Hospital laundries send clean linen to the wards all day, and porters spend much of their shift pushing carts. They need a linen cart transport robot: a driverless vehicle with a covered, shelved cart. It takes the cart to a ward, leaves it there and goes for the next one.

A parked cart must stay put until it is collected. If the power fails, staff must be able to free the cart and roll it away by hand. The robot works among patients and visitors on dry indoor floors (IP20), under ISO 3691-4 for driverless trucks. It charges at existing docks, whose two contacts stand 56 mm apart and meet the robot 48 mm above the floor, at 29 V and 20 A. We expect to buy 200 sets a year, each a robot with one cart.

| Need | Target or limit |
|---|---|
| Linen carried | 105 kg |
| Top speed | 1.35 m/s |
| Running time, unloaded | 15 h |
| Ramps and sills | 1:12 when dry; 5 mm |
| Doorways | 1,100 mm clear width, wheels at any angle |
| Length with cart | at most 1,100 mm |
| Turning on the spot | within a 1.4 m corridor |
| Mass without linen | at most 140 kg |
| Sideways error of a parked cart | 20 mm either way |
| Hand push on the controls | 200 N, about 1.3 m up |
| Loaded cart, parked | stands on a 10° tilt (after IEC 60601-1) |
| Production cost | at most €20,000 a set |
| Tooling | at most €100,000 in all |

---

## Grip decides more than power

I allow 81 kg for the robot and 38 kg for the cart with rack and cover. With 105 kg of linen, 224 kg moves. On 1:12 the slope takes 224 × 9.81 × 0.083 = 182 N, and rolling about 40 N: some 220 N in all. On the flat, stopping at 0.9 m/s² takes about 200 N and 1.0 m from full speed. I size the coupling for 340 N, the most that the drive tyres hold at a friction of 0.75.

## Under the cart, not in front of it

| Choice | Taken | Alternative, and why it loses |
|---|---|---|
| Place of the robot | under the cart | A tug 700 mm long with a 670 mm cart exceeds the 1,100 mm limit |
| Cart's weight | on its own casters | Lifting 143 kg needs 1.4 kN of lift and a stronger body. The parked cart needs casters anyway, so cost decides |
| Steering | two driven wheels at mid-length | A steered wheel with the pivot axle at one end sweeps about 1.9 m |
| Coupling | worm-driven catch | An electromagnet lets go when power fails |
| Skins | thermoformed | Seven injection tools of this size would use up the tooling money |

The price of leaving the cart on its wheels is grip, because its weight doesn't press on the drive tyres.

The body is 498 mm wide, or 502 mm over its light discs. It enters from behind, where the cart's rear casters, turned inward, leave 612 mm between them.

## Keeping the drive tyres loaded

Each wheel hangs on a milled carrier that slides ±10 mm on four 12 mm posts. Two long springs give about 81 N each, and the drive's own weight adds 62 N, so a tyre carries 225 N. The body rests on four casters with 6 mm of sprung travel. Their springs are preloaded to 150 N at the front and 220 N at the rear, so they give only at a sill.

| At each wheel | Torque |
|---|---|
| Needed on 1:12, loaded | 220 N × 0.1 m / 2 = 11 Nm |
| Motor and gearbox, rated | 0.49 Nm × 30 × 0.9 = 13 Nm |
| Peak | 19 Nm |
| Tyre grip at friction 0.6 | 225 N × 0.6 × 0.1 m = 13.5 Nm |
| Brake | 0.4 Nm × 30 = 12 Nm, against 9 Nm to hold on 1:12 |

Ramps are therefore taken at a crawl. Stopping at 0.9 m/s² downhill would need 340 N, and the tyres give 270 N.

The outer 6004 bearing carries 225 × 67/26 = 580 N, and a side skid adds 225 × 0.6 × 100/26 = 520 N, against a static rating of about 5 kN. At peak torque the axle's 14 mm end has about 40 MPa with its keyway counted, before the notch effect, which a fatigue sum must still add.

## Finding and holding a cart

A pointed acetal nose enters a tapered steel channel. At the channel's mouth there is 25 mm to spare on each side; at home, 1 mm.

A steel catch then rises in front of the cart's keeper and stands as a strut. The self-locking worm holds it without power, and a long hex key can wind it open. The catch's ramp draws home a cart that is 6 mm short. An Oldham coupler lets the motor stand 0.8 mm off the catch's axis.

The same catch releases the cart's brakes. Near the end of its stroke it lifts a lever, and two cables turn cam shafts that raise the rear casters' brake pins by 3.7 mm. Two pulls of 28 N at 70 mm, over an 88 mm arm, put 45 N on the roller, or 4.3 Nm at the catch. With friction I estimate 6 Nm, and 7 Nm to open the catch under a loaded cart's pull on 1:12, of the motor's 8 Nm. The cart is thus braked until it is latched. A hand lever behind the cover releases it for staff.

## A tall cart on a short wheelbase

The cart's side frames are welded from 32 × 2 mm tube. Its front legs slant back past the middle of the low tubes, which keeps them out of the safety scanner's view.

The rear casters stand just behind the uprights, as far back as the side lasers' guards allow. Turned forward, they touch the floor about 226 mm behind the load's centre. With linen centred 110 mm above each shelf, the common centre is near 885 mm high, and atan(226/885) = 14.3°. With the bottom shelf empty and 35 kg on each of the others it is about 13.5°. Casters 60 mm further forward would leave about 10° there, with no margin, and an empty parked cart would tip backward at a push of 41 N, 1.5 m up. The shelves stay low, at 610, 860 and 1,110 mm, and none may carry more than 35 kg.

The controls stand on a bent post of 32 × 1.5 mm tube. A 200 N push gives 100 N × 831 mm per leg at the collar, about 80 MPa. The cable hole just below is centred 20° from the neutral axis, and the stress there is about the same, before the notch effect.

## How 200 sets a year are made

| Pieces | Material | Process, and what it asks |
|---|---|---|
| Outer skins | ABS, 3 mm | thermoformed: draft, rounded edges, trimmed openings |
| Hatches; end, bumper and door blocks | PA12 | powder printed: no tools for curved seats |
| Chassis plates | 6061, 5 and 6 mm | laser cut, then drilled and tapped |
| Walls and core case | 5052, 2 and 3 mm | laser cut and bent, with pressed-in nuts |
| Drive carriers | 6061 | milled, for bearing and bushing bores |
| Axles, hubs, catch | C45 | turned or milled |
| Brake cam shafts | 420 stainless | turned, hardened at the cam, seats ground |
| Post and cart frame | S235 | sawn or bent tube, welded in a jig, powder coated |
| Battery rails, nose | acetal | sawn or milled |
| Cover | fabric | laser cut and sewn |

The three chassis plates hold about 3.1 litres of metal. In steel they would add some 16 kg and use most of the mass margin.

Gearmotors, wheels, casters, bearings, battery, scanners, contactors and computer are bought.

## Stopping, power and leads

A PL d scanner looks through a slot 200 mm above the floor. The stop button and four bumper switches act on two contactors in series. After a scanner trip the drives brake first, and the contactors drop 1.5 s later.

The 25.6 V, 72 Ah battery holds 1.84 kWh, or 15.4 h at 120 W. Motor leads leave in loops that follow the suspension, then rise in clamps on the inner walls. The control panel's leads unplug at the post's foot.

## Building and servicing it

The order is base plate, drives, middle deck with walls, casters and bumper, electronics core, top plate with latch, battery, skins, post. The cart is welded and coated before its brakes, shelves and cover go on.

The side skins and the battery door pull off magnets. Fuses and contactors lie behind the right skin. Once a bar with two screws is taken off behind the door, the battery slides out at the rear on two rails at different heights, so it fits one way only.

## Check against the brief

| Target | Verdict |
|---|---|
| 105 kg | drives and brakes meet it by calculation; shelves to be load tested |
| 1.35 m/s | met at the motors' rated speed: 774°/s on a 100 mm radius |
| 15 h | to be tested; 15.4 h at 120 W drains the battery fully, so a larger pack or a lower draw must make room for reserve and ageing |
| 1:12 ramp | to be tested; needs friction 0.5, dry floor, crawling speed |
| 5 mm sill | missed from a standstill: the robot's casters give 6 mm, but the loaded cart's front pair needs 143 × 9.81 / 2 × 21.8 / 45 = 340 N, and the tyres give 270 N. The cart needs larger casters, or a run-up proved by test |
| 1,100 mm doorway | met: 964 mm with casters turned out |
| Length | met: 952 mm at worst, 994 mm once the bumper is moved |
| 1.4 m corridor | sweep met at 1.13 m; turning force to be tested |
| 140 kg | met by estimate: 119 kg |
| 20 mm parking error | entry met: 25 mm; lining up with a braked cart to be tested |
| 200 N push | missed without a cart: the braked robot tips first; the post's 80 MPa is a third of S235's yield, but the notch at its cable hole must still be worked out, and its welds tested |
| 10° tilt | missed: it tips only at 13.5° by calculation, with at most 35 kg a shelf, but can roll first, as the next row shows |
| Parked cart stays put | to be tested on the flat; missed on 10°, where 143 × 9.81 × sin 10° = 244 N pulls and two brake pins press with 90 N each. They meet the round tread at a slant of 44°, and where the wheel turns so as to push them up, they hold only about 95 N at a friction of 0.6. The casters need stronger brakes, and the latch more torque to release them |
| Freeing without power | met: hex key and hand lever |
| Dock | met: 56 mm apart, 48 mm high; 4 mm² leads and a 30 A fuse for 20 A at 29 V |
| IP20, ISO 3691-4 | to be tested and assessed |
| Cost and tooling | not costed; formed skins, cart on its own casters and bought drives serve them, but parts and tools must be priced before release |

Weak spots that stay open:

- Grip limits turning to about 55 Nm, and swinging a loaded cart's casters round from standstill may take most of it. If it takes more, the drive springs must press harder.
- An emergency stop in reverse without a cart can lift the nose for a moment. The wheel brakes must bite more softly there, or the rear casters stand further back.
- The robot's wheel brakes need battery power to release. They need a hand release too, unless the buyer agrees that a robot with a flat battery may block the way.

Two more must be put right in the model before release. The model still lacks all the changes named here:

- An empty parked cart tips backward at about 56 N, pushed at 1.5 m: 38 kg × 9.81 × 0.225 m / 1.5 m. Its rear casters can't stand further back, so ballast low in the frame must add what the safety assessment still asks, within the 140 kg and the tyres' grip; each kilogram at mid-length gives 1.5 N.
- Without a cart and with its brakes on, the robot tips forward at no more than about 160 N on the controls: 81 kg × 9.81 × 0.26 m / 1.285 m. Its front casters must stand about 100 mm further forward, 63 mm for the moment and the rest for a lean of about 3° as the springs give, and the bumper with them; the drive wheels must then travel 12 mm, not 10, to keep their grip at the foot of a ramp, and a 200 N push must confirm it all.

design.py (build123d, millimetres) builds the pieces and their assembly, and ends with product, the parts list, where each made piece names the folder of its shop programs. Its other words: bodies: what moves as one, the first standing still; joins: how the copies of a body hold; joints: a tree, each at 0 in the pose drawn; stops: copies that meet at the end of a range; couples: gears, screws, belts and cables; followers: pushed along until they touch; rolls: how it runs on the floor; springs: their two ends; cables: drawn only; order: each copy with the way it comes from, and how far; show: about six seconds of the product at work; along: threaded on before the wire is fixed; carries: the load of its use; yearly: how many are made in a year; spec: the ratings, loads, sizes and flows of such a product; drives: what moves each axis; tools: tool points with their payload; unit: two parts of one bought reducer or screw. Part 1 of 5:

FILE: design.py
"""Hospital a two-wheel-drive cart transporter latched under a covered linen cart.

The origin is on the floor midway between the drive wheels. The robot's front is -y.
"""

import functools
from contextlib import contextmanager
from math import asin, atan2, cos, degrees, dist, radians, sin, sqrt, tan

from build123d import *


# ---------------------------------------------------------------- sizes

# Skins
SKIN_T, SKIN_GAP = 3, 1.2
SKIRT_Z, SLOT_LOW, SLOT_HIGH, HEIGHT = 48, 178, 223, 383
BOW_R, BOW_AXIS = 450, 105  # the front is a barrel about an upright axis behind the wheels
BOW_CROWN, BOW_WIDEST = 720, 170
FACET_ANGLE, FACET_R, FACET_CROWN, FACET_WIDEST = 50, 344, 800, 180
SKIN_HALF, SIDE_X, SIDE_CROWN, SIDE_WIDEST = 247, 249, 8000, 216
LEDGE_W, LEDGE_R, DRAFT = 20, 6, 6
CUTOUT_HALF, CUTOUT_TOP, CUTOUT_R, CUTOUT_DEPTH = 126, 84, 24, 15
DISC_Z, DISH_D, WELL_D, DISH_X, WELL_X = 198, 300, 212, 243, 237
RAMP_Y, RAMP_ANGLE, SLOT_X = -98, 30, 226
DIFFUSER_D, DIFFUSER_BORE, DIFFUSER_T = 198, 172, 8
DIFFUSER_PCD = 182
CAP_D, CAP_T, CAP_EDGE = 186, 6, 4
HATCH_Y, HATCH_Z, HATCH_SLANT, HATCH_R = 92, 340, 24, 30
GROOVE_W, GROOVE_X, GROOVE_DRAFT = 7, 243.5, 20  # the side skins step in at their ends, which leaves a groove along each seam
DOOR_HIGH = HATCH_Z
DOOR_LOW, FINGER_Z, FINGER_D = 156, 232, 25
SKIN_SCREW_R, SKIN_SCREW_ANGLE = 407, 11
MAGNET_D, MAGNET_T, BLOCK_WALL = 12, 4, 2.2
INSERT_D, INSERT_L, INSERT_BOSS, INSERT_HOLE = 5, 6, 7.5, (4.88, 5.04)  # heat-set insert M4 in a drafted hole
STRIKER_X, STRIKER_SCREW_X, STRIKER_Y = 232, 214, 135
MAGNET_RISE, MAGNET_YS, HATCH_MAGNET_Y, RAIL_SCREW_YS = 141, (-140, -50, 50), 150, (-150, 0, 150)
SKIN_PINS = [(y, SIDE_WIDEST + MAGNET_RISE - 12.1) for y in MAGNET_YS[1:]]  # two bosses of a side skin lie on these
END_MAGNET_Y, END_MAGNET_X, END_MAGNET_ZS = 300, 95, (113, 137)
DOOR_MAGNETS, DOOR_PEGS = ([(x, z) for x in (-22, 22)] for z in (200, 178))
DOOR_BLOCK_Z, PEG_D, PEG_L, END_PEG_Z = (165, 213), 6, 6, sum(END_MAGNET_ZS) / 2
SKIN_RAIL_HALF, SERVICE_SOCKET = 198, (182, 357)  # the joystick and Ethernet sockets lie behind the hatches

# Chassis
BASE_Z, BASE_T, DECK_Z, DECK_T, TOP_T = 50, 6, 153, 5, 6
BASE_TOP, DECK_TOP, TOP_Z = BASE_Z + BASE_T, DECK_Z + DECK_T, HEIGHT - TOP_T
PLATE_HALF, WALL_T, FLANGE, FLANGE_HOLE = 222, 3, 32, 19
BULKHEAD_Y, BULKHEAD_HALF, BULKHEAD_XS = 150, 185, (-165, -55, 55, 165)
WAY_D, WAY_X, WAY_Z, SCANNER_PORT_D, SCANNER_PORT_Z = 40, 110, 108, 30, 338
WALL_X, WALL_FRONT, WALL_REAR = 103, -165, 288
WALL_FOOT_YS, WALL_HEAD_YS = (-140, 140, 275), (-140, 0, 140, 275)
BATTERY_HALF, BATTERY_FRONT, BATTERY_REAR, BATTERY_H = 100, -165, 175, 140  # the pack lies over the axle
HANDLE_HALF, HANDLE_Y, HANDLE_Z = 80, 235, 195
BATTERY_PAD, BATTERY_GAP, BATTERY_PADS = (20, 6), 5, [(x, HANDLE_Z) for x in (-52, 52)]  # rubber pads on the rear bar press on the pack's handle, and hold it against the front bar
REAR_BAR_Y, BAR_HOLES = HANDLE_Y + BATTERY_GAP, [(x, 15) for x in (-50, 50)]
BAR_SCREWS, STOP_BAR_SCREWS = [(x, REAR_BAR_Y + y) for x, y in BAR_HOLES], [(x, BATTERY_FRONT - y) for x, y in BAR_HOLES]
PACK_RAIL, PACK_RAIL_YS, PACK_RAIL_LEAD, PACK_RAIL_SCREW_YS, PACK_PLAY = (8, 25), (-160, 250), 60, (-130, 40, 210), 0.5
PACK_RAIL_ZS = {1: 212, -1: 252}  # right and left differ, so that the pack goes in one way round only
REAR_BRACKET_SCREWS = [(x, 282) for x in (-100, 100)]
SONAR_XS, SONAR_Z, SONAR_HOLE = (-60, -25, 25, 60), 122, 20
CONTACT_X, CONTACT_Y, CONTACT_T, CONTACT_SCREW_Y, CARRIER_SCREW_X = 28, 262, 8, 14, 68
LIMITER_D = {4: 6, 5: 7}  # steel sleeves take the screws' preload past the acetal
LUG_T, LUG_REACH, LUG_H, CONE_WASHER_T = 0.8, 11, 14, 1.2
SPEAKER_AT, SPEAKER_PITCH = (-178, 172), 42
# The right tunnel wall carries what is changed in service, behind the side skin: places and fixing holes
CONTACTOR, CONTACTOR_ATS, CONTACTOR_HOLES = (45, 77, 95), [(y, 272) for y in (135, 182)], [(-17.5, -30), (17.5, 30)]
FUSE_BLOCK, FUSE_AT, FUSE_HOLES, FUSE_PITCH, FUSE_AMPS = (52, 50, 22), (0, 280), [(-33, 0), (33, 0)], 16, (7.5, 30, 30)  # logic, drives, dock
RESISTOR, RESISTOR_AT, RESISTOR_HOLES, UNIT_FOOT = (47.5, 65, 24), (-138, 272), [(-18.5, -17.5), (18.5, 17.5)], 3
RISER_X, CLAMP_Y, CLAMP_ZS, CLAMP_SLOT, CLAMP_TAB, CLAMP_T = 112, 75, (220, 290), (30, 7), 25, 2  # leads rise side by side on the walls, 10 mm clear of the carriers
SCANNER_Y, SCANNER_BACK, SCANNER_TOP = -265, -212, 316
SCANNER_SCREWS = [(x, z) for x in (-36, 36) for z in (250, 300)]
SCANNER_HANGERS = [(x, SCANNER_BACK + FLANGE_HOLE) for x in (-85, 85)]  # beside the nose, where a driver reaches them
FLOOR_T, FLOOR_Z = 1.5, 176
LINER_FROM, LINER_ANGLE, LINER_L, LINER_SCREW = (48, -212), 30, 196, (150, 214)
FLOOR_SCREWS = [(s * x, y) for s in (-1, 1) for x, y in ((90, -277), (200, -190))]

# Drives
AXLE_Z, WHEEL_D, WHEEL_W, WHEEL_X, TRAVEL = 100, 200, 50, 180, 10
CARRIER_X, CARRIER_W, CARRIER_HALF, CARRIER_H = 126, 50, 86, 56
CARRIER_MID, CARRIER_TOP = CARRIER_X + CARRIER_W / 2, AXLE_Z + CARRIER_H / 2
POSTS = [(CARRIER_MID + dx, y) for dx in (-12, 12) for y in (-72, 72)]
POST_D, POST_L, POST_SEAT, CAP_PLATE_T = 12, 140, 2, 10
BUSH_D, BUSH_L = 19, 28  # linear ball bushing KH1228
SPRING_Y, SPRING_POCKET_D, SPRING_POCKET = 38, 29, 6
BEARING_X, BEARING_BORE, BEARING_D, BEARING_W, SPACER_L = 132, 20, 42, 12, 14  # 6004-2RS
GEARBOX_PILOT, GEARBOX_SCREWS = 36, [(y, z) for y in (-42, 42) for z in (-16, 16)]
SEAL_CAP_PCD, SEAL_D, SEAL_W, SLEEVE_D, HUB_PCD = 54, 37, 7, 26, 58
AXLE_X, AXLE_L, INPUT_D, HUB_X, WEB_X, WEB_T = 104, 107, 14, 184, 204, 6
KEYS = [(10, 16, 5, INPUT_D, 3), (92, 22, 6, BEARING_BORE, 3.5)]  # DIN 6885: place, length, width, shaft, depth
KEY_GRIP = 0.02  # P9 seats in the shaft
RATIO, BATTERY_VOLTS, SENSOR_VOLTS = 30, 25.6, 24
# Springs: wire, outside, active coils, free length, fitted length.
# The drive springs are long and soft, so that the tyres keep their load in a dip. The caster springs are preloaded past their share of the weight,
# so that the body stands on the plungers' stops, and a caster gives only at a step.
DRIVE_SPRING = (2.4, 27, 12, 123, BASE_TOP + POST_L - CARRIER_TOP + 2 * SPRING_POCKET)

# Sprung casters of the base
CASTERS = [(s * x, y) for x, y in ((125, -230), (150, 239)) for s in (-1, 1)]
CASTER_D, CASTER_W, CASTER_H, CASTER_TRAIL = 75, 24, 100, 22
CASTER_BUMP, PLUNGER_D, GUIDE_D, GUIDE_PCD, GUIDE_FLANGE_T = 6, 16, 24, 41, 6
CASTER_SPRING_L = DECK_Z - GUIDE_FLANGE_T - CASTER_H - 4
FRONT_CASTER_SPRING, REAR_CASTER_SPRING = (3, 32, 4, 61, CASTER_SPRING_L), (3.5, 33, 4.5, 60, CASTER_SPRING_L)  # 150 N and 220 N

# Bumper
BUMPER_TRAVEL, PIN_X, PIN_Z = 4, 63, 140
BUMPER_Y = -END_MAGNET_Y - BUMPER_TRAVEL
BLOCK_FRONT, BLOCK_REAR, BLOCK_W, BLOCK_H = BUMPER_Y + WALL_T + BUMPER_TRAVEL, -219, 40, 26
BLOCK_SCREWS, SWITCH_Y, SWITCH_PITCH, SWITCH_T, SWITCH_STROKE = [(-15, -275), (15, -245)], BLOCK_REAR - 7, 17, 6.4, 1.5
BUMPER_SPRING = (1.4, 18, 5, 36, BLOCK_REAR - 2 * BUSH_L - BUMPER_Y - WALL_T)
BUMPER_HALF, BUMPER_LOW, BUMPER_LIP, BUMPER_SCREWS = 112, 100, 21, [(x, BUMPER_Y - 12) for x in (85, 104)]
LASER_W, LASER_L, LASER_PITCH, LASER_HOLE_Z, LASER_PLANE = 60, 79, 44, 24, 63  # SICK TiM housing
LOW_LASER_Y, LOW_LASER_TOP = -268, 127

# Core unit
CORE_Z, CORE_T, CORE_H, CORE_FRONT, CORE_REAR = 302, 2, 63, -195, 158
CORE_SCREWS = [(y, 345) for y in (-130, 110)]
LID_SCREW_X, LID_SCREW_Z = 75, 352
SIDE_PORT, FRONT_PORT, REAR_PORT = ((-25, 338), (104, 34)), ((0, 332), (34, 22)), ((-38, 330.5), (54, 25))  # middle and size, each lined with an edge guard
PORT_R, BATTERY_PORT = 8, ((0, -176), (32, 16))
BOARD_T, BOARD_RISE, BOARD_INSET = 1.6, 8, 5
POWER_BOARD, POWER_AT = (190, 98), (0, -113)
AMP_BOARD, AMP_ATS = (92, 90), [(-49, -15), (49, -15)]
COMPUTER, COMPUTER_AT = (146, 102), (0, 86)  # 3.5 inch single-board computer
CART_BOARD, CART_BOARD_AT = (70, 90), (-50, 62)
RING_BOARD_D, RING_BOARD_BORE, RING_PCD, LIGHT_PORT_Z = 168, 110, 124, DISC_Z + 40
# where the sockets stand on the boards
POWER_PLUGS = {
    "Battery": (17, -41), "Battery signals": (-11, -43), "Dock": (74, -41), "Drive loop": (80, -15), "Logic supply": (-5, -24), "Contactors": (58, 15), "Brake resistor": (86, 21),
    "Left amplifier": (48, 31), "Right amplifier": (72, 31), "Left amplifier control": (46, 43), "Right amplifier control": (72.25, 43),
    "Operator panel": (-62, 40), "User stop": (-33, 43), "Joystick": (-16, 43), "Bumper": (-72, -43), "Scanner": (-50.5, -43), "Scanner inputs": (-52, -34), "Low laser": (-34, -43), "Fan": (-22.5, -43),
    "Computer power": (-18, 32), "Computer signals": (10, 34), "Computer inputs": (18.5, 43), "Cart board": (-32, 32), "Light disc R": (-89, 6), "Light disc L": (-89, -4),
    "Sonar 1": (-89, 18), "Sonar 2": (-89, 32), "Sonar 3": (-81, 11.5), "Sonar 4": (-81, 25.5),
}
AMP_PLUGS = {"Drive power": (0, -38), "Motor": (0, 8), "Control": (-41, -22.5), "Brake": (41, -30), "Encoder": (20, 39.5)}
CART_PLUGS = {
    "User power": (-16, 38.5), "Computer": (10, 40), "Emergency off": (-30, -26.5), "Outputs": (30, 14), "Spare inputs": (30, -8), "Latch motor": (-14, -39),
    "Latch shut": (3, -22), "Latch open": (15, -22), "Chevron": (27, -22), "Front magnet": (3, -31), "Rear magnet": (15, -31), **{f"Laser {k + 1}": (-30, 28.5 - 13.75 * k) for k in range(4)},
}
RING_PLUGS = {"Light disc": (32, 55.4)}
FAN_AT, FAN_PITCH, SOCKET_SCREWS, SOCKET_NECK_Z = (35, 326), 32, [(x, -177) for x in (-28, 28)], CORE_Z + 6

# Coupling
NOSE_APEX, NOSE_ANGLE, NOSE_R, NOSE_H, NOSE_REAR, COUPLING_HALF = -310, 32, 12, 45, -130, 110
NOSE_SCREWS = [(-40, -205), (40, -205), (-90, -142), (90, -142)]
BAR_W, LID_T, LID_REAR, BAR_SCREW_YS = 20, 4, 232, (-70, 70, 210)
GUIDE_TAPER = 4.5  # the guide bars and the cart's channel open to the rear, so that the nose enters with 25 mm to spare on each side
COUPLING_LASER_Y, COUPLING_LASER_DROP = 195, 8  # its scan plane clears the lid by 4 mm
CATCH_Y, CATCH_Z, CATCH_R, CATCH_TAIL, CATCH_W, CATCH_T, CATCH_HUB, CATCH_RAMP = -85, 408, 110, 36, 16, 11, 26, (4, 12)
CATCH_SHUT, CATCH_SWING, CATCH_SHAFT_D, STOP_D = 26, 24, 12, 6
CATCH_BUSH, CATCH_BUSH_FLANGE, CATCH_PIN, MOTOR_PIN, MOTOR_SHAFT_D = (16, 16), (20, 2), (4, 24), (3, 20), 10
COUPLER_D, COUPLER_L, COUPLER_FLOAT, DOG_W, DOG_H, DOG_FLANGE, DOG_GAP = 22, 13, 0.8, 6, 4, 3, 0.5  # Oldham coupling of the latch motor
CLEVIS_HALF, CLEVIS_FRONT, CLEVIS_REAR, CLEVIS_H, CLEVIS_SLOT, CLEVIS_FLOOR = 20, -126, -22, 40, 14, 3
CLEVIS_SCREWS = [(s * 13.5, y) for s in (-1, 1) for y in (-72, -46)]
LATCH_MOTOR_X, LATCH_MOTOR_SCREWS = 42, [(CATCH_Y + y, CATCH_Z + z) for y, z in ((-14, 8), (28, 8), (28, -8))]
LATCH_FOOT_W, LATCH_BRACKET_YS = 19, (CATCH_Y - 26, CATCH_Y + 36)
LATCH_FEET, WORM_X = [(LATCH_MOTOR_X - 12, CATCH_Y + y) for y in (-19, 29)], LATCH_MOTOR_X + 17
KEY_WAY_D, KEY_WAY_Y, KEY_NOTCH_H = 10, -203, 33
HALLS, HALL_RISE, CHEVRON_SENSOR, SENSOR_GAP = [(-50, -20), (50, 120)], 2, (-25, 414), 1
KEEPER_Y, KEEPER_T, KEEPER_LOW, KEEPER_HIGH, KEEPER_HEAD, KEEPER_SLOPE = CATCH_Y + 108.5, 12, 438, 466, 12, 20
HOLD_DOWN_AT, HOLD_DOWN_GAP = (0, -245), 2

# Post
MOUNT_T, MOUNT_HALF, MOUNT_FRONT, MOUNT_REAR = 4, 190, 240, 530
MOUNT_TOE, MOUNT_TOE_X, MOUNT_WINDOW = 90, 146, (36, 124, 312, 490)
MOUNT_SCREWS = [(s * x, y) for s in (-1, 1) for x, y in ((40, 288), (170, 254), (170, 105))]
POST_SOCKETS, SOCKET_WINDOW_D, PANEL_HOLE = [(0, 278), (58, 264)], 32, 16.3  # the post's leads unplug at its foot
COUPLING_PORT, PORT_D, POST_PORT_D, POST_PORT_Z, ARM_PORT_D = (-58, 180), 24, 20, 438, 13
POST_PORT_TURN = 20  # the cable hole in the right leg looks forward past the left leg, so that a drill reaches it
POST_TUBE, POST_X, POST_Y, POST_TOP, POST_BEND, COLLAR_Z = (32, 1.5), 150, 415, 1285, 64, 450
ARM_TUBE, ARM_X, ARM_Y, ARM_Z, ARM_END, ARM_BEND = (25, 1.5), 336, 458, 470, 262, 45
GUARD_X, GUARD_W, GUARD_Y, GUARD_LOW, GUARD_HIGH, GUARD_DEPTH, GUARD_T = 306, 84, 300, 155, 328, 66, 2
GUARD_BOLT_ZS, SIDE_LASER_Z = (280, 312), 215
# The side lasers' planes open forward and upward: they pass the cover by 14 mm at its rear hem, and lie outside the cart's width at its front.
SIDE_LASER_YAW, SIDE_LASER_LEAN = 5, 2
REAR_LASER_Y = 514
PANEL_HALF, PANEL_LOW, PANEL_HIGH, PANEL_DEPTH, PANEL_T = 175, 1140, 1310, 60, 2
PANEL_BOLTS = [(s * x, z) for s in (-1, 1) for x, z in ((POST_X, 1172), (40, POST_TOP))]
FACE_SCREWS = [(s * 162, z) for s in (-1, 1) for z in (1153, 1297)]
SCREEN_AT, SCREEN, SCREEN_PITCH = (62, 1225), (156, 88), (170, 100)  # 7 inch
STOP_AT, KEY_AT = (-120, 1265), (-62, 1265)
BUTTONS = [(-135, 1215), (-98, 1215), (-61, 1215), (-117, 1175), (-80, 1175)]  # on, off, brake release, latch, unlatch
ANTENNA_X = 130

# Cart
CART_TUBE, CART_X, LOW_Z, LOW_FRONT, LOW_REAR = (32, 2), 348, 160, -296, 280
CART_R, COPE = CART_TUBE[0] / 2, 7
FRONT_STEM_Y, REAR_STEM, END_OVERHANG = -320, (394, 260), 22  # the rear casters stand as far back as the side lasers' guards allow, against tipping
STRUT_Y, STRUT_KNEE, STRUT_ANGLE, STRUT_BEND, FRONT_POST_Y, REAR_POST_Y = 57, 270, 27, 48, -299, 234
POST_END, PLUG_HEAD = 535, 3
RAIL_TOP, FRONT_RAIL, REAR_RAIL, FRONT_RAIL_Y, RAIL_WALL = 474, (20, 35), (20, 20), -297, 1.5
REAR_RAIL_TOP = 484  # the coupling laser passes 16 mm under this rail
RAIL_HALF, RAIL_CAP_T, STUB_D, STUB_Z, CART_DECK_T, CART_DECK_LIP, DECK_SCREW_XS = 322, 3, 20, 463, 1.5, 20, (-280, 0, 280)
CART_PLATE_Z, CART_PLATE_T, CART_PLATE_HALF, CHEVRON_LOW, CHEVRON_T, CHEVRON_FRONT, CHEVRON_FLARE = 451, 3, 145, 404, 3, -175, 170
CART_WHEEL_D, CART_WHEEL_W, CART_TRAIL, SEAT_Z = 100, 32, 38, 146

# Cart brakes
ROLLER_ON_CATCH, ROLLER_BORE, ROLLER_D, ROLLER_W, SHIM_T = 96, 8, 22, 7, 1  # 608-2RS
LEVER_ARM, CABLE_ARM, LEVER_SWING, LEVER_T, LEVER_W, STUD_D, STUD_L = 88, 70, 12, 4, 16, 10, 20
LEVER_TABS, ADJUSTER_PITCH, ADJUSTER_L, ADJUSTER_OUT = (-160, -30), 14, 22, 9
CABLE_BAR, HAND_CABLE_ARM, WIRE_D, WIRE_HOLE, NIPPLE_D = (8, 24), 56, 1.5, 3, 6
CAM_D, CAM_BORE, CAM_BEARING_W, CAM_BEARING_XS, CAM_BOSS = 8, 16, 5, (326, 379), (22, 11)  # 688-2RS
CAM_AHEAD, CAM_Z, CAM_THROW, CAM_PIN_D, CAM_SCREW_X = 3.5, 163, 5, 4, 373  # the shaft lies ahead of the caster's stem, so that its eccentric is under the pin's head
CRANK_ARM, CRANK_SEAT_D, CRANK_FLAT, SWIVEL_D, SWIVEL_L, SWIVEL_HOLE, SHEATH_TAB_Z = 20, 7, 2.7, 6, 11, 3.5, 215
BRAKED_STEM_L, PIN_CLEAR, PIN_NECK = 12, 2, 3
HAND_PIVOT, HAND_ARM, HAND_BOLT_ZS, HAND_HOLE = (322, 945), 30, (890, 920), (225, 345, 920, 1080)

# Rack and cover
COVER_HALF, COVER_LOW, COVER_TOP, COVER_R, COVER_FRONT, COVER_REAR, CLOTH = 367, 502, 1621, 142, -338, 330, 1
BINDING_W, APRON_HALF = 12, 296
RACK_BAR, HOOP_TUBE, HOOP_X = (30, 1.5), (25, 1.5), 350
HOOP_YS = (COVER_FRONT + 17, COVER_REAR - 17)
HOOP_TOP, HOOP_BEND = COVER_TOP - CLOTH - HOOP_TUBE[0] / 2, COVER_R - CLOTH - HOOP_TUBE[0] / 2
SHELF_ZS, SHELF_T, SHELF_LIP, SHELF_BOLT = (610, 860, 1110), 2, 30, 19  # low enough for the loaded cart to stand at 10 degrees with its bottom shelf empty

# Metric screws: pitch, clearance hole, countersunk head, hole for a clinch nut
PITCH = {2.5: 0.45, 3: 0.5, 4: 0.7, 5: 0.8, 6: 1, 8: 1.25, 10: 1.5, 12: 1.75}
CLEAR = {2.5: 2.9, 3: 3.4, 4: 4.5, 5: 5.5, 6: 6.6, 8: 9}
SUNK = {4: 9, 5: 11.2, 6: 13.4}
CLINCH = {3: 4.2, 4: 5.4, 5: 6.4}
STANDOFF = {3: 4.2, 4: 7.1}
RIVET_NUT = {5: (7, 10, 1, 9), 6: (9, 13, 1.5, 11)}  # hole, flange, its height, length as set

UP, DOWN, RIGHT, LEFT, BACK, FRONT = (0, 0, 1), (0, 0, -1), (1, 0, 0), (-1, 0, 0), (0, 1, 0), (0, -1, 0)
CUT, KEEP = Mode.SUBTRACT, Mode.INTERSECT

# ---------------------------------------------------------------- features

MACHINED_HOLES = []  # the holes that are drilled, tapped, countersunk or reamed, as the features below are cut


def polar(r, angle):
    return r * cos(radians(angle)), r * sin(radians(angle))


def bolt_circle(pcd, count, start=0, centre=(0, 0)):
    return [(centre[0] + u, centre[1] + v) for u, v in (polar(pcd / 2, start + 360 * k / count) for k in range(count))]


def corners(size, centre=(0, 0), inset=0):
    return [(centre[0] + i * (size[0] / 2 - inset), centre[1] + j * (size[1] / 2 - inset)) for i in (-1, 1) for j in (-1, 1)]


def both_sides(points):
    """An outline that is symmetric about its second axis, from its right half."""
    return [*points, *((-u, v) for u, v in reversed(points) if u)]


def point(axis, level, spot):
    """The point at a level along an axis: spots are (y, z) across X, (x, z) across Y and (x, y) across Z."""
    u, v = spot
    return {"X": (level, u, v), "Y": (u, level, v), "Z": (u, v, level)}[axis]


def axis_of(way):
    return "XYZ"[[abs(v) for v in way].index(1)]


def facing(origin, way):
    return Location(Plane(origin, z_dir=way))


def outline(points, r=0):
    with BuildSketch() as sketch:
        Polygon(*points, align=None)
        if r:
            fillet(sketch.vertices(), r)
    return sketch.sketch


def window(u0, u1, v0, v1, r=0):
    return outline([(u0, v0), (u1, v0), (u1, v1), (u0, v1)], r)


def opening(middle, size, grow=0):
    (u, v), (w, h) = middle, size
    return window(u - w / 2 - grow, u + w / 2 + grow, v - h / 2 - grow, v + h / 2 + grow, min(PORT_R, h / 2 - 2) + grow)


def shifted(spots, places):
    return [(u + du, v + dv) for u, v in places for du, dv in spots]


def circles(spots, d):
    with BuildSketch() as sketch:
        with Locations(*spots):
            Circle(d / 2)
    return sketch.sketch


def strip(points, t, r=None):
    """The section of a bent sheet: one face runs through the points, the metal lies to their left, r is the inside radius."""
    r, path = r or t, [Vector(*p) for p in points]
    ways = [(b - a).normalized() for a, b in zip(path, path[1:])]
    lefts = [Vector(-w.Y, w.X) for w in ways]
    mitres = [lefts[0], *((a + b) / (1 + a.dot(b)) for a, b in zip(lefts, lefts[1:])), lefts[-1]]
    other = [p + m * t for p, m in zip(path, mitres)]
    with BuildSketch() as sketch:
        Polygon(*[(p.X, p.Y) for p in path + other[::-1]], align=None)
        for k in range(1, len(path) - 1):
            outer, inner = (path[k], other[k]) if ways[k - 1].cross(ways[k]).Z > 0 else (other[k], path[k])
            fillet(sketch.vertices().sort_by_distance(inner)[0], r)
            fillet(sketch.vertices().sort_by_distance(outer)[0], r + t)
    return sketch.sketch


def push(sketch, axis, start, end, mode=Mode.ADD):
    """Extrudes a sketch along an axis of the piece."""
    start, end = sorted((start, end))
    plane = {"X": Plane.YZ.offset(start), "Y": Plane.XZ.offset(-end), "Z": Plane.XY.offset(start)}[axis]
    extrude([plane.location * face for face in sketch.faces()], end - start, dir=plane.z_dir, mode=mode)


def block(x0, x1, y0, y1, z0, z1, mode=Mode.ADD, r=0):
    push(window(x0, x1, y0, y1, r), "Z", z0, z1, mode)


def rod(axis, start, end, d, spots=((0, 0),), mode=Mode.ADD):
    push(circles(spots, d), axis, start, end, mode)


def pierce(axis, start, end, d, spots=((0, 0),)):
    rod(axis, start, end, d, spots, CUT)


def spin(section, axis="Z", centre=(0, 0), mode=Mode.ADD):
    """Revolves a half section, given as (radius, level) points or as a sketch, about an axis of the piece."""
    sketch = outline(section) if isinstance(section, list) else section
    frame = facing(point(axis, 0, centre), {"X": RIGHT, "Y": BACK, "Z": UP}[axis])
    revolve([frame * Plane.XZ.location * face for face in sketch.faces()], Axis.Z.located(frame), mode=mode)


def machine(way, level, spots, steps, **hole):
    """Cuts holes that enter at a level and run along a way; steps are (diameter, depth) from the mouth inward."""
    axis, sign = axis_of(way), sum(way)
    section = [(0, level), *((d / 2, level + sign * depth) for d, depth in steps), (0, level + sign * steps[-1][1])]
    for spot in spots:
        spin(section, axis, spot, CUT)
        MACHINED_HOLES.append({"at": point(axis, level, spot), "along": way, **hole})


def drill(way, level, spots, d, depth, through=True, **hole):
    machine(way, level, spots, [(d, 0), (d, depth)], d=d, depth=depth, through=through, **hole)


def drill_slanted(place, d, depth):
    """A hole through a wall, which enters at a place and runs along its x."""
    mouth, way = place.position, place.x_axis.direction
    extrude(Plane(mouth, z_dir=way).location * circles([(0, 0)], d), depth, dir=way, mode=CUT)
    MACHINED_HOLES.append({"at": tuple(mouth), "along": tuple(way), "d": d, "depth": depth, "through": True})


def ream(way, level, spots, d, depth):
    machine(way, level, spots, [(d, 0), (d, depth)], d=round(d - 0.3, 1), depth=depth, through=True, ream=d)


def ream_in_line(way, level, spots, d, depth, through=True):
    """A bore that is drilled and reamed through the weldment."""
    tip = [] if through else [(d - 0.5, depth), (d - 0.5, depth + 0.5), (0.5, depth + 0.2 + 0.3 * d)]
    machine(way, level, spots, [(d, 0), (d, depth), *tip], d=d - 0.5, depth=depth + 0.5, through=through, ream=d, after_welding=True)


def lead_in(way, level, spots, d, size=0.5):
    """Chamfers the mouths of bores."""
    machine(way, level, spots, [(d + 2 * size, 0), (d, size)], d=d, lead_in=size)


def countersink(way, level, spots, m, depth):
    cone = (SUNK[m] - CLEAR[m]) / 2
    machine(way, level, spots, [(SUNK[m], 0), (CLEAR[m], cone), (CLEAR[m], depth)], d=CLEAR[m], depth=depth, through=True, countersink=SUNK[m])


def tap(way, level, spots, m, depth, blind=False, pitch=None):
    core = round(m - (pitch or PITCH[m]) + 0.01, 1)
    deep = depth + (round(3 * PITCH[m]) + 1 if blind else 0)
    steps = [(m, 0), (m, depth), *([(core, depth), (core, deep)] if blind else [])]
    machine(way, level, spots, steps, d=core, depth=deep, through=not blind, tap=m, tap_depth=depth, pitch=pitch or PITCH[m])


def bent_tube(path, bend, tube):
    """Sweeps a round tube along straights that are joined by bends of one radius."""
    with BuildLine(mode=Mode.PRIVATE) as line:
        FilletPolyline(*path, radius=bend)
    with BuildSketch(Plane(path[0], z_dir=Vector(path[1]) - Vector(path[0])), mode=Mode.PRIVATE) as section:
        Circle(tube[0] / 2)
        Circle(tube[0] / 2 - tube[1], mode=CUT)
    sweep(section.sketch, line.wire())


def ring_section(bore, d, length, edge=0.3):
    a, b = bore / 2, d / 2
    return [(a + edge, 0), (b - edge, 0), (b, edge), (b, length - edge), (b - edge, length), (a + edge, length), (a, length - edge), (a, edge)]


def make_ring(bore, d, length, edge=0.3):
    with BuildPart() as ring:
        spin(ring_section(bore, d, length, edge))
    return ring.part


def make_spring(wire, outside, coils, free, fitted):
    with BuildPart() as spring:
        rod("Z", 0, fitted, outside)
        pierce("Z", 0, fitted, outside - 2 * wire)
    return spring.part


# ---------------------------------------------------------------- skins

RING_SCREWS, DIFFUSER_SCREWS = (bolt_circle(pcd, 3, 90, (0, DISC_Z)) for pcd in (RING_PCD, DIFFUSER_PCD))


def crowned(reach, crown, widest, z, inset=0):
    """How far a crowned face stands out at the height z."""
    return reach - crown + sqrt((crown - inset) ** 2 - (z - widest) ** 2)


def crown_section(reach, crown, widest, inset, low, high, ledge=False):
    """The upright section behind a crowned face; with a ledge it turns in at the scanner slot."""
    edge = lambda z: (crowned(reach, crown, widest, z, inset), z)
    if ledge:
        high = SLOT_LOW - LEDGE_W * tan(radians(DRAFT)) - inset * (1 / cos(radians(DRAFT)) - tan(radians(DRAFT)))
    with BuildSketch() as section:
        with BuildLine():
            ThreePointArc(edge(low), edge((low + high) / 2), edge(high))
            Polyline(edge(high), (0, high + ledge * edge(high)[0] * tan(radians(DRAFT))), (0, low), edge(low))
        make_face()
        if ledge:
            fillet(section.vertices().sort_by_distance((*edge(high), 0))[0], LEDGE_R - inset)
    return section.sketch


@functools.cache
def bow(inset=0, ledge=False):
    """The solid behind the front skins: a barrel between two corner facets. The rear is the same, turned about."""
    low, high = SKIRT_Z - 30, HEIGHT + 30
    with BuildPart() as body:
        spin(crown_section(BOW_R, BOW_CROWN, BOW_WIDEST, inset, low, high, ledge), centre=(0, BOW_AXIS))
        block(-SKIN_HALF - 40, SKIN_HALF + 40, -BOW_R, -150, low + 5, high - 5, KEEP)
        for side in (-1, 1):
            out = Vector(side * sin(radians(FACET_ANGLE)), -cos(radians(FACET_ANGLE)))
            plane = Plane(out * -150, x_dir=out, z_dir=out.cross(Vector(UP)))
            section = crown_section(FACET_R + 150, FACET_CROWN, FACET_WIDEST, inset, low, high, ledge)
            extrude(plane.location * section, BOW_R, both=True, mode=KEEP)
    return body.part


def bow_plan(inset, z, half):
    """The plan of the room inside the skins at the height z, set in from them."""
    r = crowned(BOW_R, BOW_CROWN, BOW_WIDEST, z, SKIN_T) - inset
    facet = crowned(FACET_R, FACET_CROWN, FACET_WIDEST, z, SKIN_T) - inset
    with BuildSketch() as plan:
        Rectangle(2 * half, 2 * BOW_R)
        for side in (-1, 1):
            with Locations((0, side * BOW_AXIS)):
                Circle(r, mode=KEEP)
            Rectangle(2 * BOW_R, 2 * facet, rotation=side * FACET_ANGLE, mode=KEEP)
    return plan.sketch


def bow_shell(low, high, ledge=False):
    add(bow(0, ledge))
    add(bow(SKIN_T, ledge), mode=CUT)
    block(-SKIN_HALF, SKIN_HALF, -BOW_R, -160, low, high, KEEP)


def make_upper_front_skin():
    with BuildPart() as skin:
        bow_shell(SLOT_HIGH, HEIGHT)
    return skin.part


def cutout_outline(grow=0):
    flare = (CUTOUT_TOP - SKIRT_Z) * tan(radians(8))
    with BuildSketch() as sketch:
        Polygon(*both_sides([(CUTOUT_HALF + flare, 2 * SKIRT_Z - CUTOUT_TOP), (CUTOUT_HALF - flare, CUTOUT_TOP)]), align=None)
        fillet(sketch.vertices().group_by(Axis.Y)[-1], CUTOUT_R)
        if grow:
            offset(amount=grow)
    return sketch.sketch


def make_cutout_rim():  # the skin's return round the cutout is bonded in behind it
    with BuildPart() as rim:
        push((cutout_outline(SKIN_T) - cutout_outline()) & window(-SKIN_HALF, SKIN_HALF, SKIRT_Z, HEIGHT), "Y", -BOW_R, -BULKHEAD_Y - 20)
        add(bow(SKIN_T), mode=KEEP)
        add(bow(CUTOUT_DEPTH), mode=CUT)
        pierce("Z", CUTOUT_TOP - CUTOUT_R / 2, CUTOUT_TOP + SKIN_T, 11, [(s * x, y + BUMPER_TRAVEL) for s in (-1, 1) for x, y in BUMPER_SCREWS])  # the skin's screws pass
    return rim.part


def ledge_edge():
    """What is trimmed from the bumper's top, which leaves the ledge."""
    end = -side_edge(SLOT_LOW) - SKIN_GAP
    return (bow_plan(LEDGE_W - SKIN_T, SLOT_LOW, BOW_R) & window(-BOW_R, BOW_R, -BOW_R, end + 5)) + window(-SKIN_HALF - 10, SKIN_HALF + 10, end, end + 24)


def make_bumper_skin():
    with BuildPart() as skin:
        bow_shell(SKIRT_Z, SLOT_HIGH, ledge=True)
        push(ledge_edge(), "Z", SLOT_LOW - 14, SLOT_HIGH, CUT)
        block(-BOW_R, BOW_R, -side_edge(SKIRT_Z) - SKIN_GAP, 0, 0, SLOT_HIGH, CUT)
        push(cutout_outline(), "Y", -BOW_R, 0, CUT)
    return skin.part


def make_upper_rear_skin():
    with BuildPart() as skin:
        bow_shell(DOOR_HIGH + SKIN_GAP, HEIGHT - SKIN_GAP / 2)
    return skin.part


def make_lower_rear_skin():
    with BuildPart() as skin:
        bow_shell(SKIRT_Z, DOOR_LOW - SKIN_GAP)
        drill(BACK, BOW_AXIS - BOW_R, [(x, SONAR_Z) for x in SONAR_XS], SONAR_HOLE, 15)
    return skin.part


def make_battery_door():
    with BuildPart() as door:
        bow_shell(DOOR_LOW, DOOR_HIGH)
        drill(BACK, BOW_AXIS - BOW_R, [(0, FINGER_Z)], FINGER_D, 15)  # a finger pulls it off its magnets
    return door.part


def side_edge(z):
    """Half the length of a side skin at the height z."""
    facet = crowned(FACET_R, FACET_CROWN, FACET_WIDEST, z, SKIN_T)
    return (facet - SKIN_HALF * sin(radians(FACET_ANGLE))) / cos(radians(FACET_ANGLE)) - SKIN_GAP


def side_end(end):
    return Edge.make_three_point_arc(*[(end * side_edge(z), z) for z in (SKIRT_Z, SIDE_WIDEST, HEIGHT)])


def side_outline():
    with BuildSketch() as sketch:
        with BuildLine():
            for end in (-1, 1):
                add(side_end(end))
            for z in (SKIRT_Z, HEIGHT):
                Line((-side_edge(z), z), (side_edge(z), z))
        make_face()
    return sketch.sketch


def hatch_outline(gap=0):
    lean = HATCH_SLANT / (HEIGHT - HATCH_Z)
    front = lambda z: HATCH_Y + (HEIGHT - z) * lean + gap
    top = HEIGHT + 2 * HATCH_R
    return outline([(front(HATCH_Z + gap), HATCH_Z + gap), (300, HATCH_Z + gap), (300, top), (front(top), top)], HATCH_R - gap)


@functools.cache
def flank(inset=0, plain=False):
    """The solid behind the right side skin: a crowned face with a step at each end, the dish, the well of the light disc and the scanner slot."""
    lean, ramp = tan(radians(DRAFT)), tan(radians(RAMP_ANGLE))
    with BuildPart() as body:
        push(crown_section(SIDE_X, SIDE_CROWN, SIDE_WIDEST, inset, SKIRT_Z - 30, HEIGHT + 30), "Y", -290, 290)
        for arc in map(side_end, (-1, 1)):
            foot, floor = arc.radius - GROOVE_W - inset * tan(radians(45 - GROOVE_DRAFT / 2)), GROOVE_X - inset
            spin([(foot, floor), (foot + 150, floor), (foot + 150, floor + 20), (foot - 20 * tan(radians(GROOVE_DRAFT)), floor + 20)], "X", tuple(arc.arc_center)[:2], CUT)
        if not plain:
            dish, wall = (SIDE_X - 1.5 - DISH_X) / (DISH_D - WELL_D) * 2, WELL_D / 2 + inset * 0.7
            well = [(0, WELL_X - inset), (wall - 4, WELL_X - inset), (wall, DISH_X - inset), (wall + 80, DISH_X - inset + 80 * dish), (0, SIDE_X + 20)]
            spin(well, "X", (0, DISC_Z), CUT)
            mouth, root = SIDE_X + 10, SLOT_X - 15
            half = lambda x: (SLOT_HIGH - SLOT_LOW) / 2 + inset + (x - SIDE_X) * lean
            slot = (SLOT_HIGH + SLOT_LOW) / 2
            with BuildPart(mode=CUT):
                push(outline([(x, slot + s * half(x)) for x, s in ((root, -1), (mouth, -1), (mouth, 1), (root, 1))]), "Y", -300, 0)
                toe = RAMP_Y + inset * tan(radians(RAMP_ANGLE / 2))
                push(outline([(mouth, toe), (WELL_X - inset, toe), (root, toe - (WELL_X - inset - root) / ramp), (root, -300), (mouth, -300)]), "Z", 0, HEIGHT, KEEP)
    return body.part


def make_right_side_skin():
    with BuildPart() as skin:
        add(flank(SKIN_T))
        block(0, 300, -260, 260, 30, 400, KEEP)
        offset(amount=SKIN_T, kind=Kind.ARC)  # the sheet rounds over the steps, and the lips of the slot and the well
        add(flank(SKIN_T), mode=CUT)
        push(side_outline() - hatch_outline(), "X", SLOT_X, SIDE_X + 1, KEEP)
        drill(LEFT, WELL_X, RING_SCREWS + DIFFUSER_SCREWS, CLEAR[3], SKIN_T)
        drill(LEFT, WELL_X, [(0, LIGHT_PORT_Z)], 10, SKIN_T)  # lead of the light ring
    return skin.part


def mirrored(make):
    """The left-hand piece to a right-hand one."""
    first = len(MACHINED_HOLES)
    right = make()
    for hole in MACHINED_HOLES[first:]:
        hole.update({key: (-hole[key][0], *hole[key][1:]) for key in ("at", "along")})
    with BuildPart() as piece:
        add(right)
        mirror(about=Plane.YZ, mode=Mode.REPLACE)
    return piece.part


def make_left_side_skin():
    return mirrored(make_right_side_skin)


def make_right_hatch():
    spot = [(HATCH_MAGNET_Y, SIDE_WIDEST + MAGNET_RISE)]
    with BuildPart() as hatch:
        add(flank(0, True))
        add(flank(SKIN_T, True), mode=CUT)
        push(side_outline() & hatch_outline(SKIN_GAP), "X", SLOT_X, SIDE_X + 1, KEEP)
        rod("X", STRIKER_X, SIDE_X - SKIN_T, 20, spot)
        pierce("X", STRIKER_X, STRIKER_X + MAGNET_T, MAGNET_D + 0.2, spot)
        block(STRIKER_X, crowned(SIDE_X, SIDE_CROWN, SIDE_WIDEST, HEIGHT, SKIN_T / 2), HATCH_MAGNET_Y - 15, HATCH_MAGNET_Y + 15, TOP_Z, HEIGHT, CUT)  # a fingernail gets behind its top edge
    return hatch.part


def make_left_hatch():
    return mirrored(make_right_hatch)


def make_side_magnet_block():
    """A hollow boss on a foot that is solvent-bonded to the skin."""
    spot, foot = (0, SIDE_WIDEST + MAGNET_RISE), crowned(SIDE_X, SIDE_CROWN, SIDE_WIDEST, SIDE_WIDEST + MAGNET_RISE, SKIN_T)
    with BuildPart() as holder:
        push(window(-16, 16, spot[1] - 11, spot[1] + 11, 4), "X", foot - BLOCK_WALL, SIDE_X)
        spin([(0, STRIKER_X), (8.3, STRIKER_X), (8.7, foot), (0, foot)], "X", spot)
        add(flank(SKIN_T, True), mode=KEEP)
        spin([(0, STRIKER_X + MAGNET_T + BLOCK_WALL), (6.1, STRIKER_X + MAGNET_T + BLOCK_WALL), (6.5, SIDE_X), (0, SIDE_X)], "X", spot, CUT)
        spin([(0, STRIKER_X), (MAGNET_D / 2 + 0.15, STRIKER_X), (MAGNET_D / 2 + 0.1, STRIKER_X + MAGNET_T), (0, STRIKER_X + MAGNET_T)], "X", spot, CUT)
    return holder.part


def make_skin_screw_block():
    """An open box with a boss for a heat-set insert, on which the top plate bears; its front wall is solvent-bonded to the skin."""
    y, low, boss = BOW_AXIS - SKIN_SCREW_R, TOP_Z - 20, TOP_Z - INSERT_BOSS
    with BuildPart() as holder:
        for inset, mode in ((0, Mode.ADD), (BLOCK_WALL, CUT)):
            with BuildPart(mode=mode):
                extrude(Pos(0, 0, low) * window(inset - 18, 18 - inset, y - 40, y + 12 - inset, 4 - inset), TOP_Z - low - inset, taper=1)
                add(bow(SKIN_T + inset), mode=KEEP)
        spin([(0, boss), (INSERT_D, boss), (INSERT_D + 0.15, TOP_Z), (0, TOP_Z)], centre=(0, y))
        spin([(0, boss), (INSERT_HOLE[0] / 2, boss), (INSERT_HOLE[1] / 2, TOP_Z), (0, TOP_Z)], centre=(0, y), mode=CUT)
    return holder.part


def pegs(face, spots):
    """Tapered pegs that stand out of a block's rear face, and locate its skin in the steel that the magnets cling to."""
    for spot in spots:
        spin([(0, face), (PEG_D / 2, face), (PEG_D / 2, face + PEG_L / 2), (PEG_D / 2 - 1, face + PEG_L), (0, face + PEG_L)], "Y", spot)


def make_right_end_block():
    low, high = END_MAGNET_ZS[0] - 11, END_MAGNET_ZS[1] + 11
    with BuildPart() as holder:
        push(window(END_MAGNET_X - 14, END_MAGNET_X + 14, low, high, 4), "Y", -BOW_R, -END_MAGNET_Y)
        add(bow(SKIN_T), mode=KEEP)
        push(window(-END_MAGNET_Y - 20, -END_MAGNET_Y - 8, low + 5, high - 5, 3), "X", 0, SKIN_HALF, CUT)
        pierce("Y", -END_MAGNET_Y - MAGNET_T, -END_MAGNET_Y, MAGNET_D + 0.2, [(END_MAGNET_X, z) for z in END_MAGNET_ZS])
        pegs(-END_MAGNET_Y, [(END_MAGNET_X, END_PEG_Z)])
    return holder.part


def make_left_end_block():
    return mirrored(make_right_end_block)

def make_right_bumper_block():
    """It is bonded to the skin, bears on the frame's web, and is screwed from below to the frame's lip."""
    face, low, high = -END_MAGNET_Y, BUMPER_LOW + WALL_T, DECK_Z - 5
    with BuildPart() as holder:
        push(window(BUMPER_HALF - 35, BUMPER_HALF, low, high, 2), "Y", -BOW_R, face)
        add(bow(SKIN_T), mode=KEEP)
        push(outline([(face - 4, low), (face, low), (face, low + 4)]), "X", 0, SKIN_HALF, CUT)  # clears the bend
        push(window(face - 20, face - 6, low + 16, high - 5, 3), "X", 0, SKIN_HALF, CUT)
        pierce("Z", low, low + 16, 3.3, [(x, y + BUMPER_TRAVEL) for x, y in BUMPER_SCREWS])
    return holder.part


def make_left_bumper_block():
    return mirrored(make_right_bumper_block)


def make_door_block():
    face = -REAR_BAR_Y - 2
    with BuildPart() as holder:
        block(-36, 36, -BOW_R, face, *DOOR_BLOCK_Z, r=4)
        add(bow(SKIN_T), mode=KEEP)
        block(-32, 32, face - 92, face - 7, DOOR_LOW, DOOR_HIGH, CUT, r=4)
        pierce("Y", face - MAGNET_T, face, MAGNET_D + 0.2, DOOR_MAGNETS)
        pegs(face, DOOR_PEGS)
    return holder.part


def make_light_diffuser():
    with BuildPart() as diffuser:
        with BuildSketch():
            Circle(DIFFUSER_D / 2)
            Circle(DIFFUSER_BORE / 2, mode=CUT)
        extrude(amount=DIFFUSER_T)
        tap(UP, 0, bolt_circle(DIFFUSER_PCD, 3, 90), 3, DIFFUSER_T)  # it is screwed on from inside the skin
    return diffuser.part


def make_light_cap():
    with BuildPart() as cap:
        with BuildSketch():
            Circle(CAP_D / 2)
        extrude(amount=CAP_T)
        fillet(cap.edges().sort_by(Axis.Z)[-1], CAP_EDGE)
    return cap.part


def make_light_ring_board():
    with BuildPart() as board:
        with BuildSketch():
            Circle(RING_BOARD_D / 2)
            Circle(RING_BOARD_BORE / 2, mode=CUT)
            with PolarLocations(RING_PCD / 2, 3, 90):
                Circle(1.6, mode=CUT)
        extrude(amount=BOARD_T)
    return board.part


def make_skin_rail():
    with BuildPart() as rail:
        push(strip([(STRIKER_X, TOP_Z - 42), (STRIKER_X, TOP_Z), (STRIKER_X - 27, TOP_Z)], 2), "Y", -SKIN_RAIL_HALF, SKIN_RAIL_HALF)
        pierce("X", STRIKER_X - 2, STRIKER_X, PANEL_HOLE, [(s * SERVICE_SOCKET[0], SERVICE_SOCKET[1]) for s in (-1, 1)])
        pierce("X", STRIKER_X - 2, STRIKER_X, STANDOFF[4], SKIN_PINS)
        pierce("Z", TOP_Z - 2, TOP_Z, CLEAR[4], [(STRIKER_SCREW_X, y) for y in RAIL_SCREW_YS])
    return rail.part


def make_skin_striker():
    with BuildPart() as striker:
        push(strip([(STRIKER_X - 27, BASE_TOP), (STRIKER_X, BASE_TOP), (STRIKER_X, BASE_TOP + 32)], 2), "Y", -20, 20)
        pierce("Z", BASE_TOP, BASE_TOP + 2, CLEAR[4], [(STRIKER_SCREW_X, y) for y in (-11, 11)])
    return striker.part


# ---------------------------------------------------------------- chassis

BULKHEAD_SCREWS = [(x, s * (BULKHEAD_Y - FLANGE_HOLE)) for s in (-1, 1) for x in BULKHEAD_XS]
STRIKER_SCREWS = [(s * STRIKER_SCREW_X, e * STRIKER_Y + dy) for s in (-1, 1) for e in (-1, 1) for dy in (-11, 11)]
SKIN_SCREWS = [(s * polar(SKIN_SCREW_R, SKIN_SCREW_ANGLE)[1], BOW_AXIS - polar(SKIN_SCREW_R, SKIN_SCREW_ANGLE)[0]) for s in (-1, 1)]
WALL_SCREW_X = WALL_X + FLANGE_HOLE
BLOCK_SPOTS = [(s * PIN_X + dx, y) for s in (-1, 1) for dx, y in BLOCK_SCREWS]
CONTACT_SCREWS = [(s * CONTACT_X, e * CONTACT_SCREW_Y) for s in (-1, 1) for e in (-1, 1)]
CARRIER_SCREWS = [(s * CARRIER_SCREW_X, 0) for s in (-1, 1)]
CLAMP_STUDS = [(e * (CLAMP_Y + CLAMP_TAB), z) for e in (-1, 1) for z in CLAMP_ZS]
UNIT_STUDS = shifted(CONTACTOR_HOLES, CONTACTOR_ATS) + shifted(FUSE_HOLES, [FUSE_AT]) + shifted(RESISTOR_HOLES, [RESISTOR_AT])
SPEAKER_SCREWS = [(SPEAKER_AT[0], SPEAKER_AT[1] + s * SPEAKER_PITCH) for s in (-1, 1)]
LASER_HANGERS = [(x, COUPLING_LASER_Y + LASER_W / 2 + 20) for x in (-18, 18)]
BAR_PLACE = Pos(COUPLING_HALF, NOSE_REAR) * Rot(0, 0, -GUIDE_TAPER) * Pos(-COUPLING_HALF, -NOSE_REAR)
GUIDE_BAR_HOLES = [(COUPLING_HALF - BAR_W / 2 - 3, y) for y in BAR_SCREW_YS]
BAR_SPOTS = [(s * p.X, p.Y) for s in (-1, 1) for p in ((BAR_PLACE * Pos(*spot)).position for spot in GUIDE_BAR_HOLES)]
# The outer posts of a drive stand in fitted seats. The inner ones float in theirs, and are tightened once the carrier has lined them up.
FLOATING_POSTS, FIXED_POSTS = POSTS[:2], POSTS[2:]
POST_SEATS = [((s * x, y), POST_D + play) for s in (-1, 1) for posts, play in ((FIXED_POSTS, 0.02), (FLOATING_POSTS, 1)) for x, y in posts]


def make_base_plate():
    notch, half = CARRIER_X + CARRIER_W + 2, BULKHEAD_Y + 12
    with BuildPart() as plate:
        side = [(PLATE_HALF, -half), (PLATE_HALF, -102), (notch, -102), (notch, 102), (PLATE_HALF, 102), (PLATE_HALF, half), (80, half), (80, 295)]
        push(outline(both_sides(side), 6), "Z", 0, BASE_T)
        block(-CARRIER_X - 3, CARRIER_X + 3, -54, 54, 0, BASE_T, CUT, r=10)  # the motors dip into this window
        block(-52, 52, CONTACT_Y - 24, CONTACT_Y + 24, 0, BASE_T, CUT, r=5)
        countersink(UP, 0, BULKHEAD_SCREWS, 5, BASE_T)
        drill(DOWN, BASE_T, [spot for spot, _ in POST_SEATS], CLEAR[6], BASE_T)
        for spot, d in POST_SEATS:
            pierce("Z", BASE_T - POST_SEAT, BASE_T, d, [spot])
        tap(DOWN, BASE_T, STRIKER_SCREWS + [(s * CARRIER_SCREW_X, CONTACT_Y) for s in (-1, 1)], 4, BASE_T)
    return plate.part


def make_bulkhead():
    lip = BULKHEAD_Y - FLANGE
    with BuildPart() as bulkhead:
        push(strip([(lip, BASE_TOP), (BULKHEAD_Y, BASE_TOP), (BULKHEAD_Y, DECK_Z), (lip, DECK_Z)], WALL_T), "X", -BULKHEAD_HALF, BULKHEAD_HALF)
        pierce("Z", BASE_TOP, DECK_Z, CLINCH[5], [(x, y) for x, y in BULKHEAD_SCREWS if y > 0])
        pierce("Y", lip, BULKHEAD_Y, WAY_D, [(x, WAY_Z) for x in (-WAY_X, WAY_X)])  # cable ways
    return bulkhead.part


def make_mid_deck():
    with BuildPart() as deck:
        side = [(180, -285), (PLATE_HALF, -238), (PLATE_HALF, -104), (WALL_X, -104), (WALL_X, 104), (PLATE_HALF, 104), (PLATE_HALF, 238), (165, END_MAGNET_Y)]
        push(outline(both_sides(side), 6), "Z", 0, DECK_T)
        pierce("Z", 0, DECK_T, GUIDE_D + 0.3, CASTERS)
        pierce("Z", 0, DECK_T, 62, [SPEAKER_AT])
        for y in (-65, 65):
            block(-70, 70, y - 40, y + 40, 0, DECK_T, CUT, r=15)
        block(-70, 70, BATTERY_REAR + 5, REAR_BAR_Y - 10, 0, DECK_T, CUT, r=15)
        countersink(DOWN, DECK_T, BULKHEAD_SCREWS, 5, DECK_T)
        drill(DOWN, DECK_T, BLOCK_SPOTS, CLEAR[4], DECK_T)
        countersink(UP, 0, [(s * WALL_SCREW_X, y) for s in (-1, 1) for y in WALL_FOOT_YS], 5, DECK_T)
        guides = [spot for caster in CASTERS for spot in bolt_circle(GUIDE_PCD, 3, 90, caster)]
        tap(DOWN, DECK_T, guides + FLOOR_SCREWS + REAR_BRACKET_SCREWS + SPEAKER_SCREWS, 4, DECK_T)
        tap(DOWN, DECK_T, BAR_SCREWS + STOP_BAR_SCREWS, 5, DECK_T)
    return deck.part


def make_right_tunnel_wall(rail_z=PACK_RAIL_ZS[1], studs=UNIT_STUDS):
    lip = WALL_X + FLANGE
    with BuildPart() as wall:
        push(strip([(lip, TOP_Z), (WALL_X, TOP_Z), (WALL_X, DECK_TOP), (lip, DECK_TOP)], WALL_T), "Y", WALL_FRONT, WALL_REAR)
        push(window(-100, 100, DECK_TOP - 20, DECK_TOP + 22, 6), "X", WALL_X, lip, CUT)  # room for the suspension
        pierce("Z", DECK_TOP, DECK_TOP + WALL_T, CLINCH[5], [(WALL_SCREW_X, y) for y in WALL_FOOT_YS])
        pierce("Z", TOP_Z - WALL_T, TOP_Z, CLINCH[5], [(WALL_SCREW_X, y) for y in WALL_HEAD_YS])
        pierce("X", WALL_X, WALL_X + WALL_T, CLEAR[5], CORE_SCREWS)
        pierce("X", WALL_X, WALL_X + WALL_T, CLINCH[4], [(y, rail_z) for y in PACK_RAIL_SCREW_YS])
        pierce("X", WALL_X, WALL_X + WALL_T, 4, CLAMP_STUDS + studs)
        push(opening(*SIDE_PORT), "X", WALL_X, WALL_X + WALL_T, CUT)
    return wall.part


def make_left_tunnel_wall():
    return mirrored(lambda: make_right_tunnel_wall(PACK_RAIL_ZS[-1], []))


def make_battery_rail():
    """It runs in a groove of the pack, which it guides onto the socket and holds sideways and down. Its +x face lies on the wall."""
    (t, h), (front, rear) = PACK_RAIL, PACK_RAIL_YS
    lead = t / 2 * tan(radians(PACK_RAIL_LEAD))
    with BuildPart() as rail:
        push(outline([(-t / 2, front), (t / 2, front), (t / 2, rear + lead), (-t / 2, rear - lead)]), "Z", -h / 2, h / 2)
        countersink(RIGHT, -t / 2, [(y, 0) for y in PACK_RAIL_SCREW_YS], 4, t)
    return rail.part


def make_top_plate():
    with BuildPart() as plate:
        push(bow_plan(0.8, HEIGHT, SKIN_HALF - 4), "Z", 0, TOP_T)
        for s, e in corners((2, 2)):  # notches for the side skins' steps
            block(s * (GROOVE_X - SKIN_T - 0.8), s * SIDE_X, e * (side_edge(HEIGHT) - 2 * GROOVE_W), e * SIDE_X, 0, TOP_T, CUT, r=2)
        block(-32, 32, COUPLING_LASER_Y - 32, COUPLING_LASER_Y + 32, 0, TOP_T, CUT, r=3)
        pierce("Z", 0, TOP_T, PORT_D, [COUPLING_PORT])  # cable way
        pierce("Z", 0, TOP_T, PANEL_HOLE, POST_SOCKETS)
        countersink(DOWN, TOP_T, [(x, s * y) for s in (-1, 1) for x, y in SKIN_SCREWS], 4, TOP_T)
        countersink(DOWN, TOP_T, [(s * WALL_SCREW_X, y) for s in (-1, 1) for y in WALL_HEAD_YS] + SCANNER_HANGERS, 5, TOP_T)
        countersink(UP, 0, NOSE_SCREWS + CLEVIS_SCREWS, 5, TOP_T)
        tap(DOWN, TOP_T, corners(CART_BOARD, CART_BOARD_AT, BOARD_INSET), 3, TOP_T)
        tap(DOWN, TOP_T, [(s * STRIKER_SCREW_X, y) for s in (-1, 1) for y in RAIL_SCREW_YS] + LASER_HANGERS + LATCH_FEET, 4, TOP_T)
        tap(DOWN, TOP_T, BAR_SPOTS, 5, TOP_T)
        tap(DOWN, TOP_T, MOUNT_SCREWS, 6, TOP_T)
    return plate.part


def make_scanner_bracket():
    with BuildPart() as bracket:
        push(strip([(SCANNER_BACK + FLANGE, TOP_Z), (SCANNER_BACK, TOP_Z), (SCANNER_BACK, 235)], WALL_T), "X", -97, 97)
        push(outline(both_sides([(52, 235), (52, 335), (97, 360), (97, TOP_Z)])), "Y", SCANNER_BACK, SCANNER_BACK + FLANGE, KEEP)
        pierce("Z", TOP_Z - WALL_T, TOP_Z, CLINCH[5], SCANNER_HANGERS)
        pierce("Y", SCANNER_BACK, SCANNER_BACK + WALL_T, CLEAR[5], SCANNER_SCREWS)
        pierce("Y", SCANNER_BACK, SCANNER_BACK + WALL_T, SCANNER_PORT_D, [(0, SCANNER_PORT_Z)])
    return bracket.part


def liner_plane(side, along=0):
    """The upright plane across a liner of the scanner slot; its x points behind the liner, and its origin lies on the floor's edge."""
    way = Vector(*polar(1, LINER_ANGLE if side > 0 else 180 - LINER_ANGLE))
    out = Vector(-way.Y, way.X) * side
    return Plane(Vector(side * LINER_FROM[0], LINER_FROM[1]) + way * (4 + along), x_dir=out, z_dir=out.cross(Vector(UP)))


def liner_screw(side):
    """The place of the screw in a liner's face, which looks into the slot."""
    plane = liner_plane(side, LINER_SCREW[0])
    return facing(plane.from_local_coords((FLOOR_T + 1, LINER_SCREW[1] - FLOOR_Z)), -plane.x_dir)
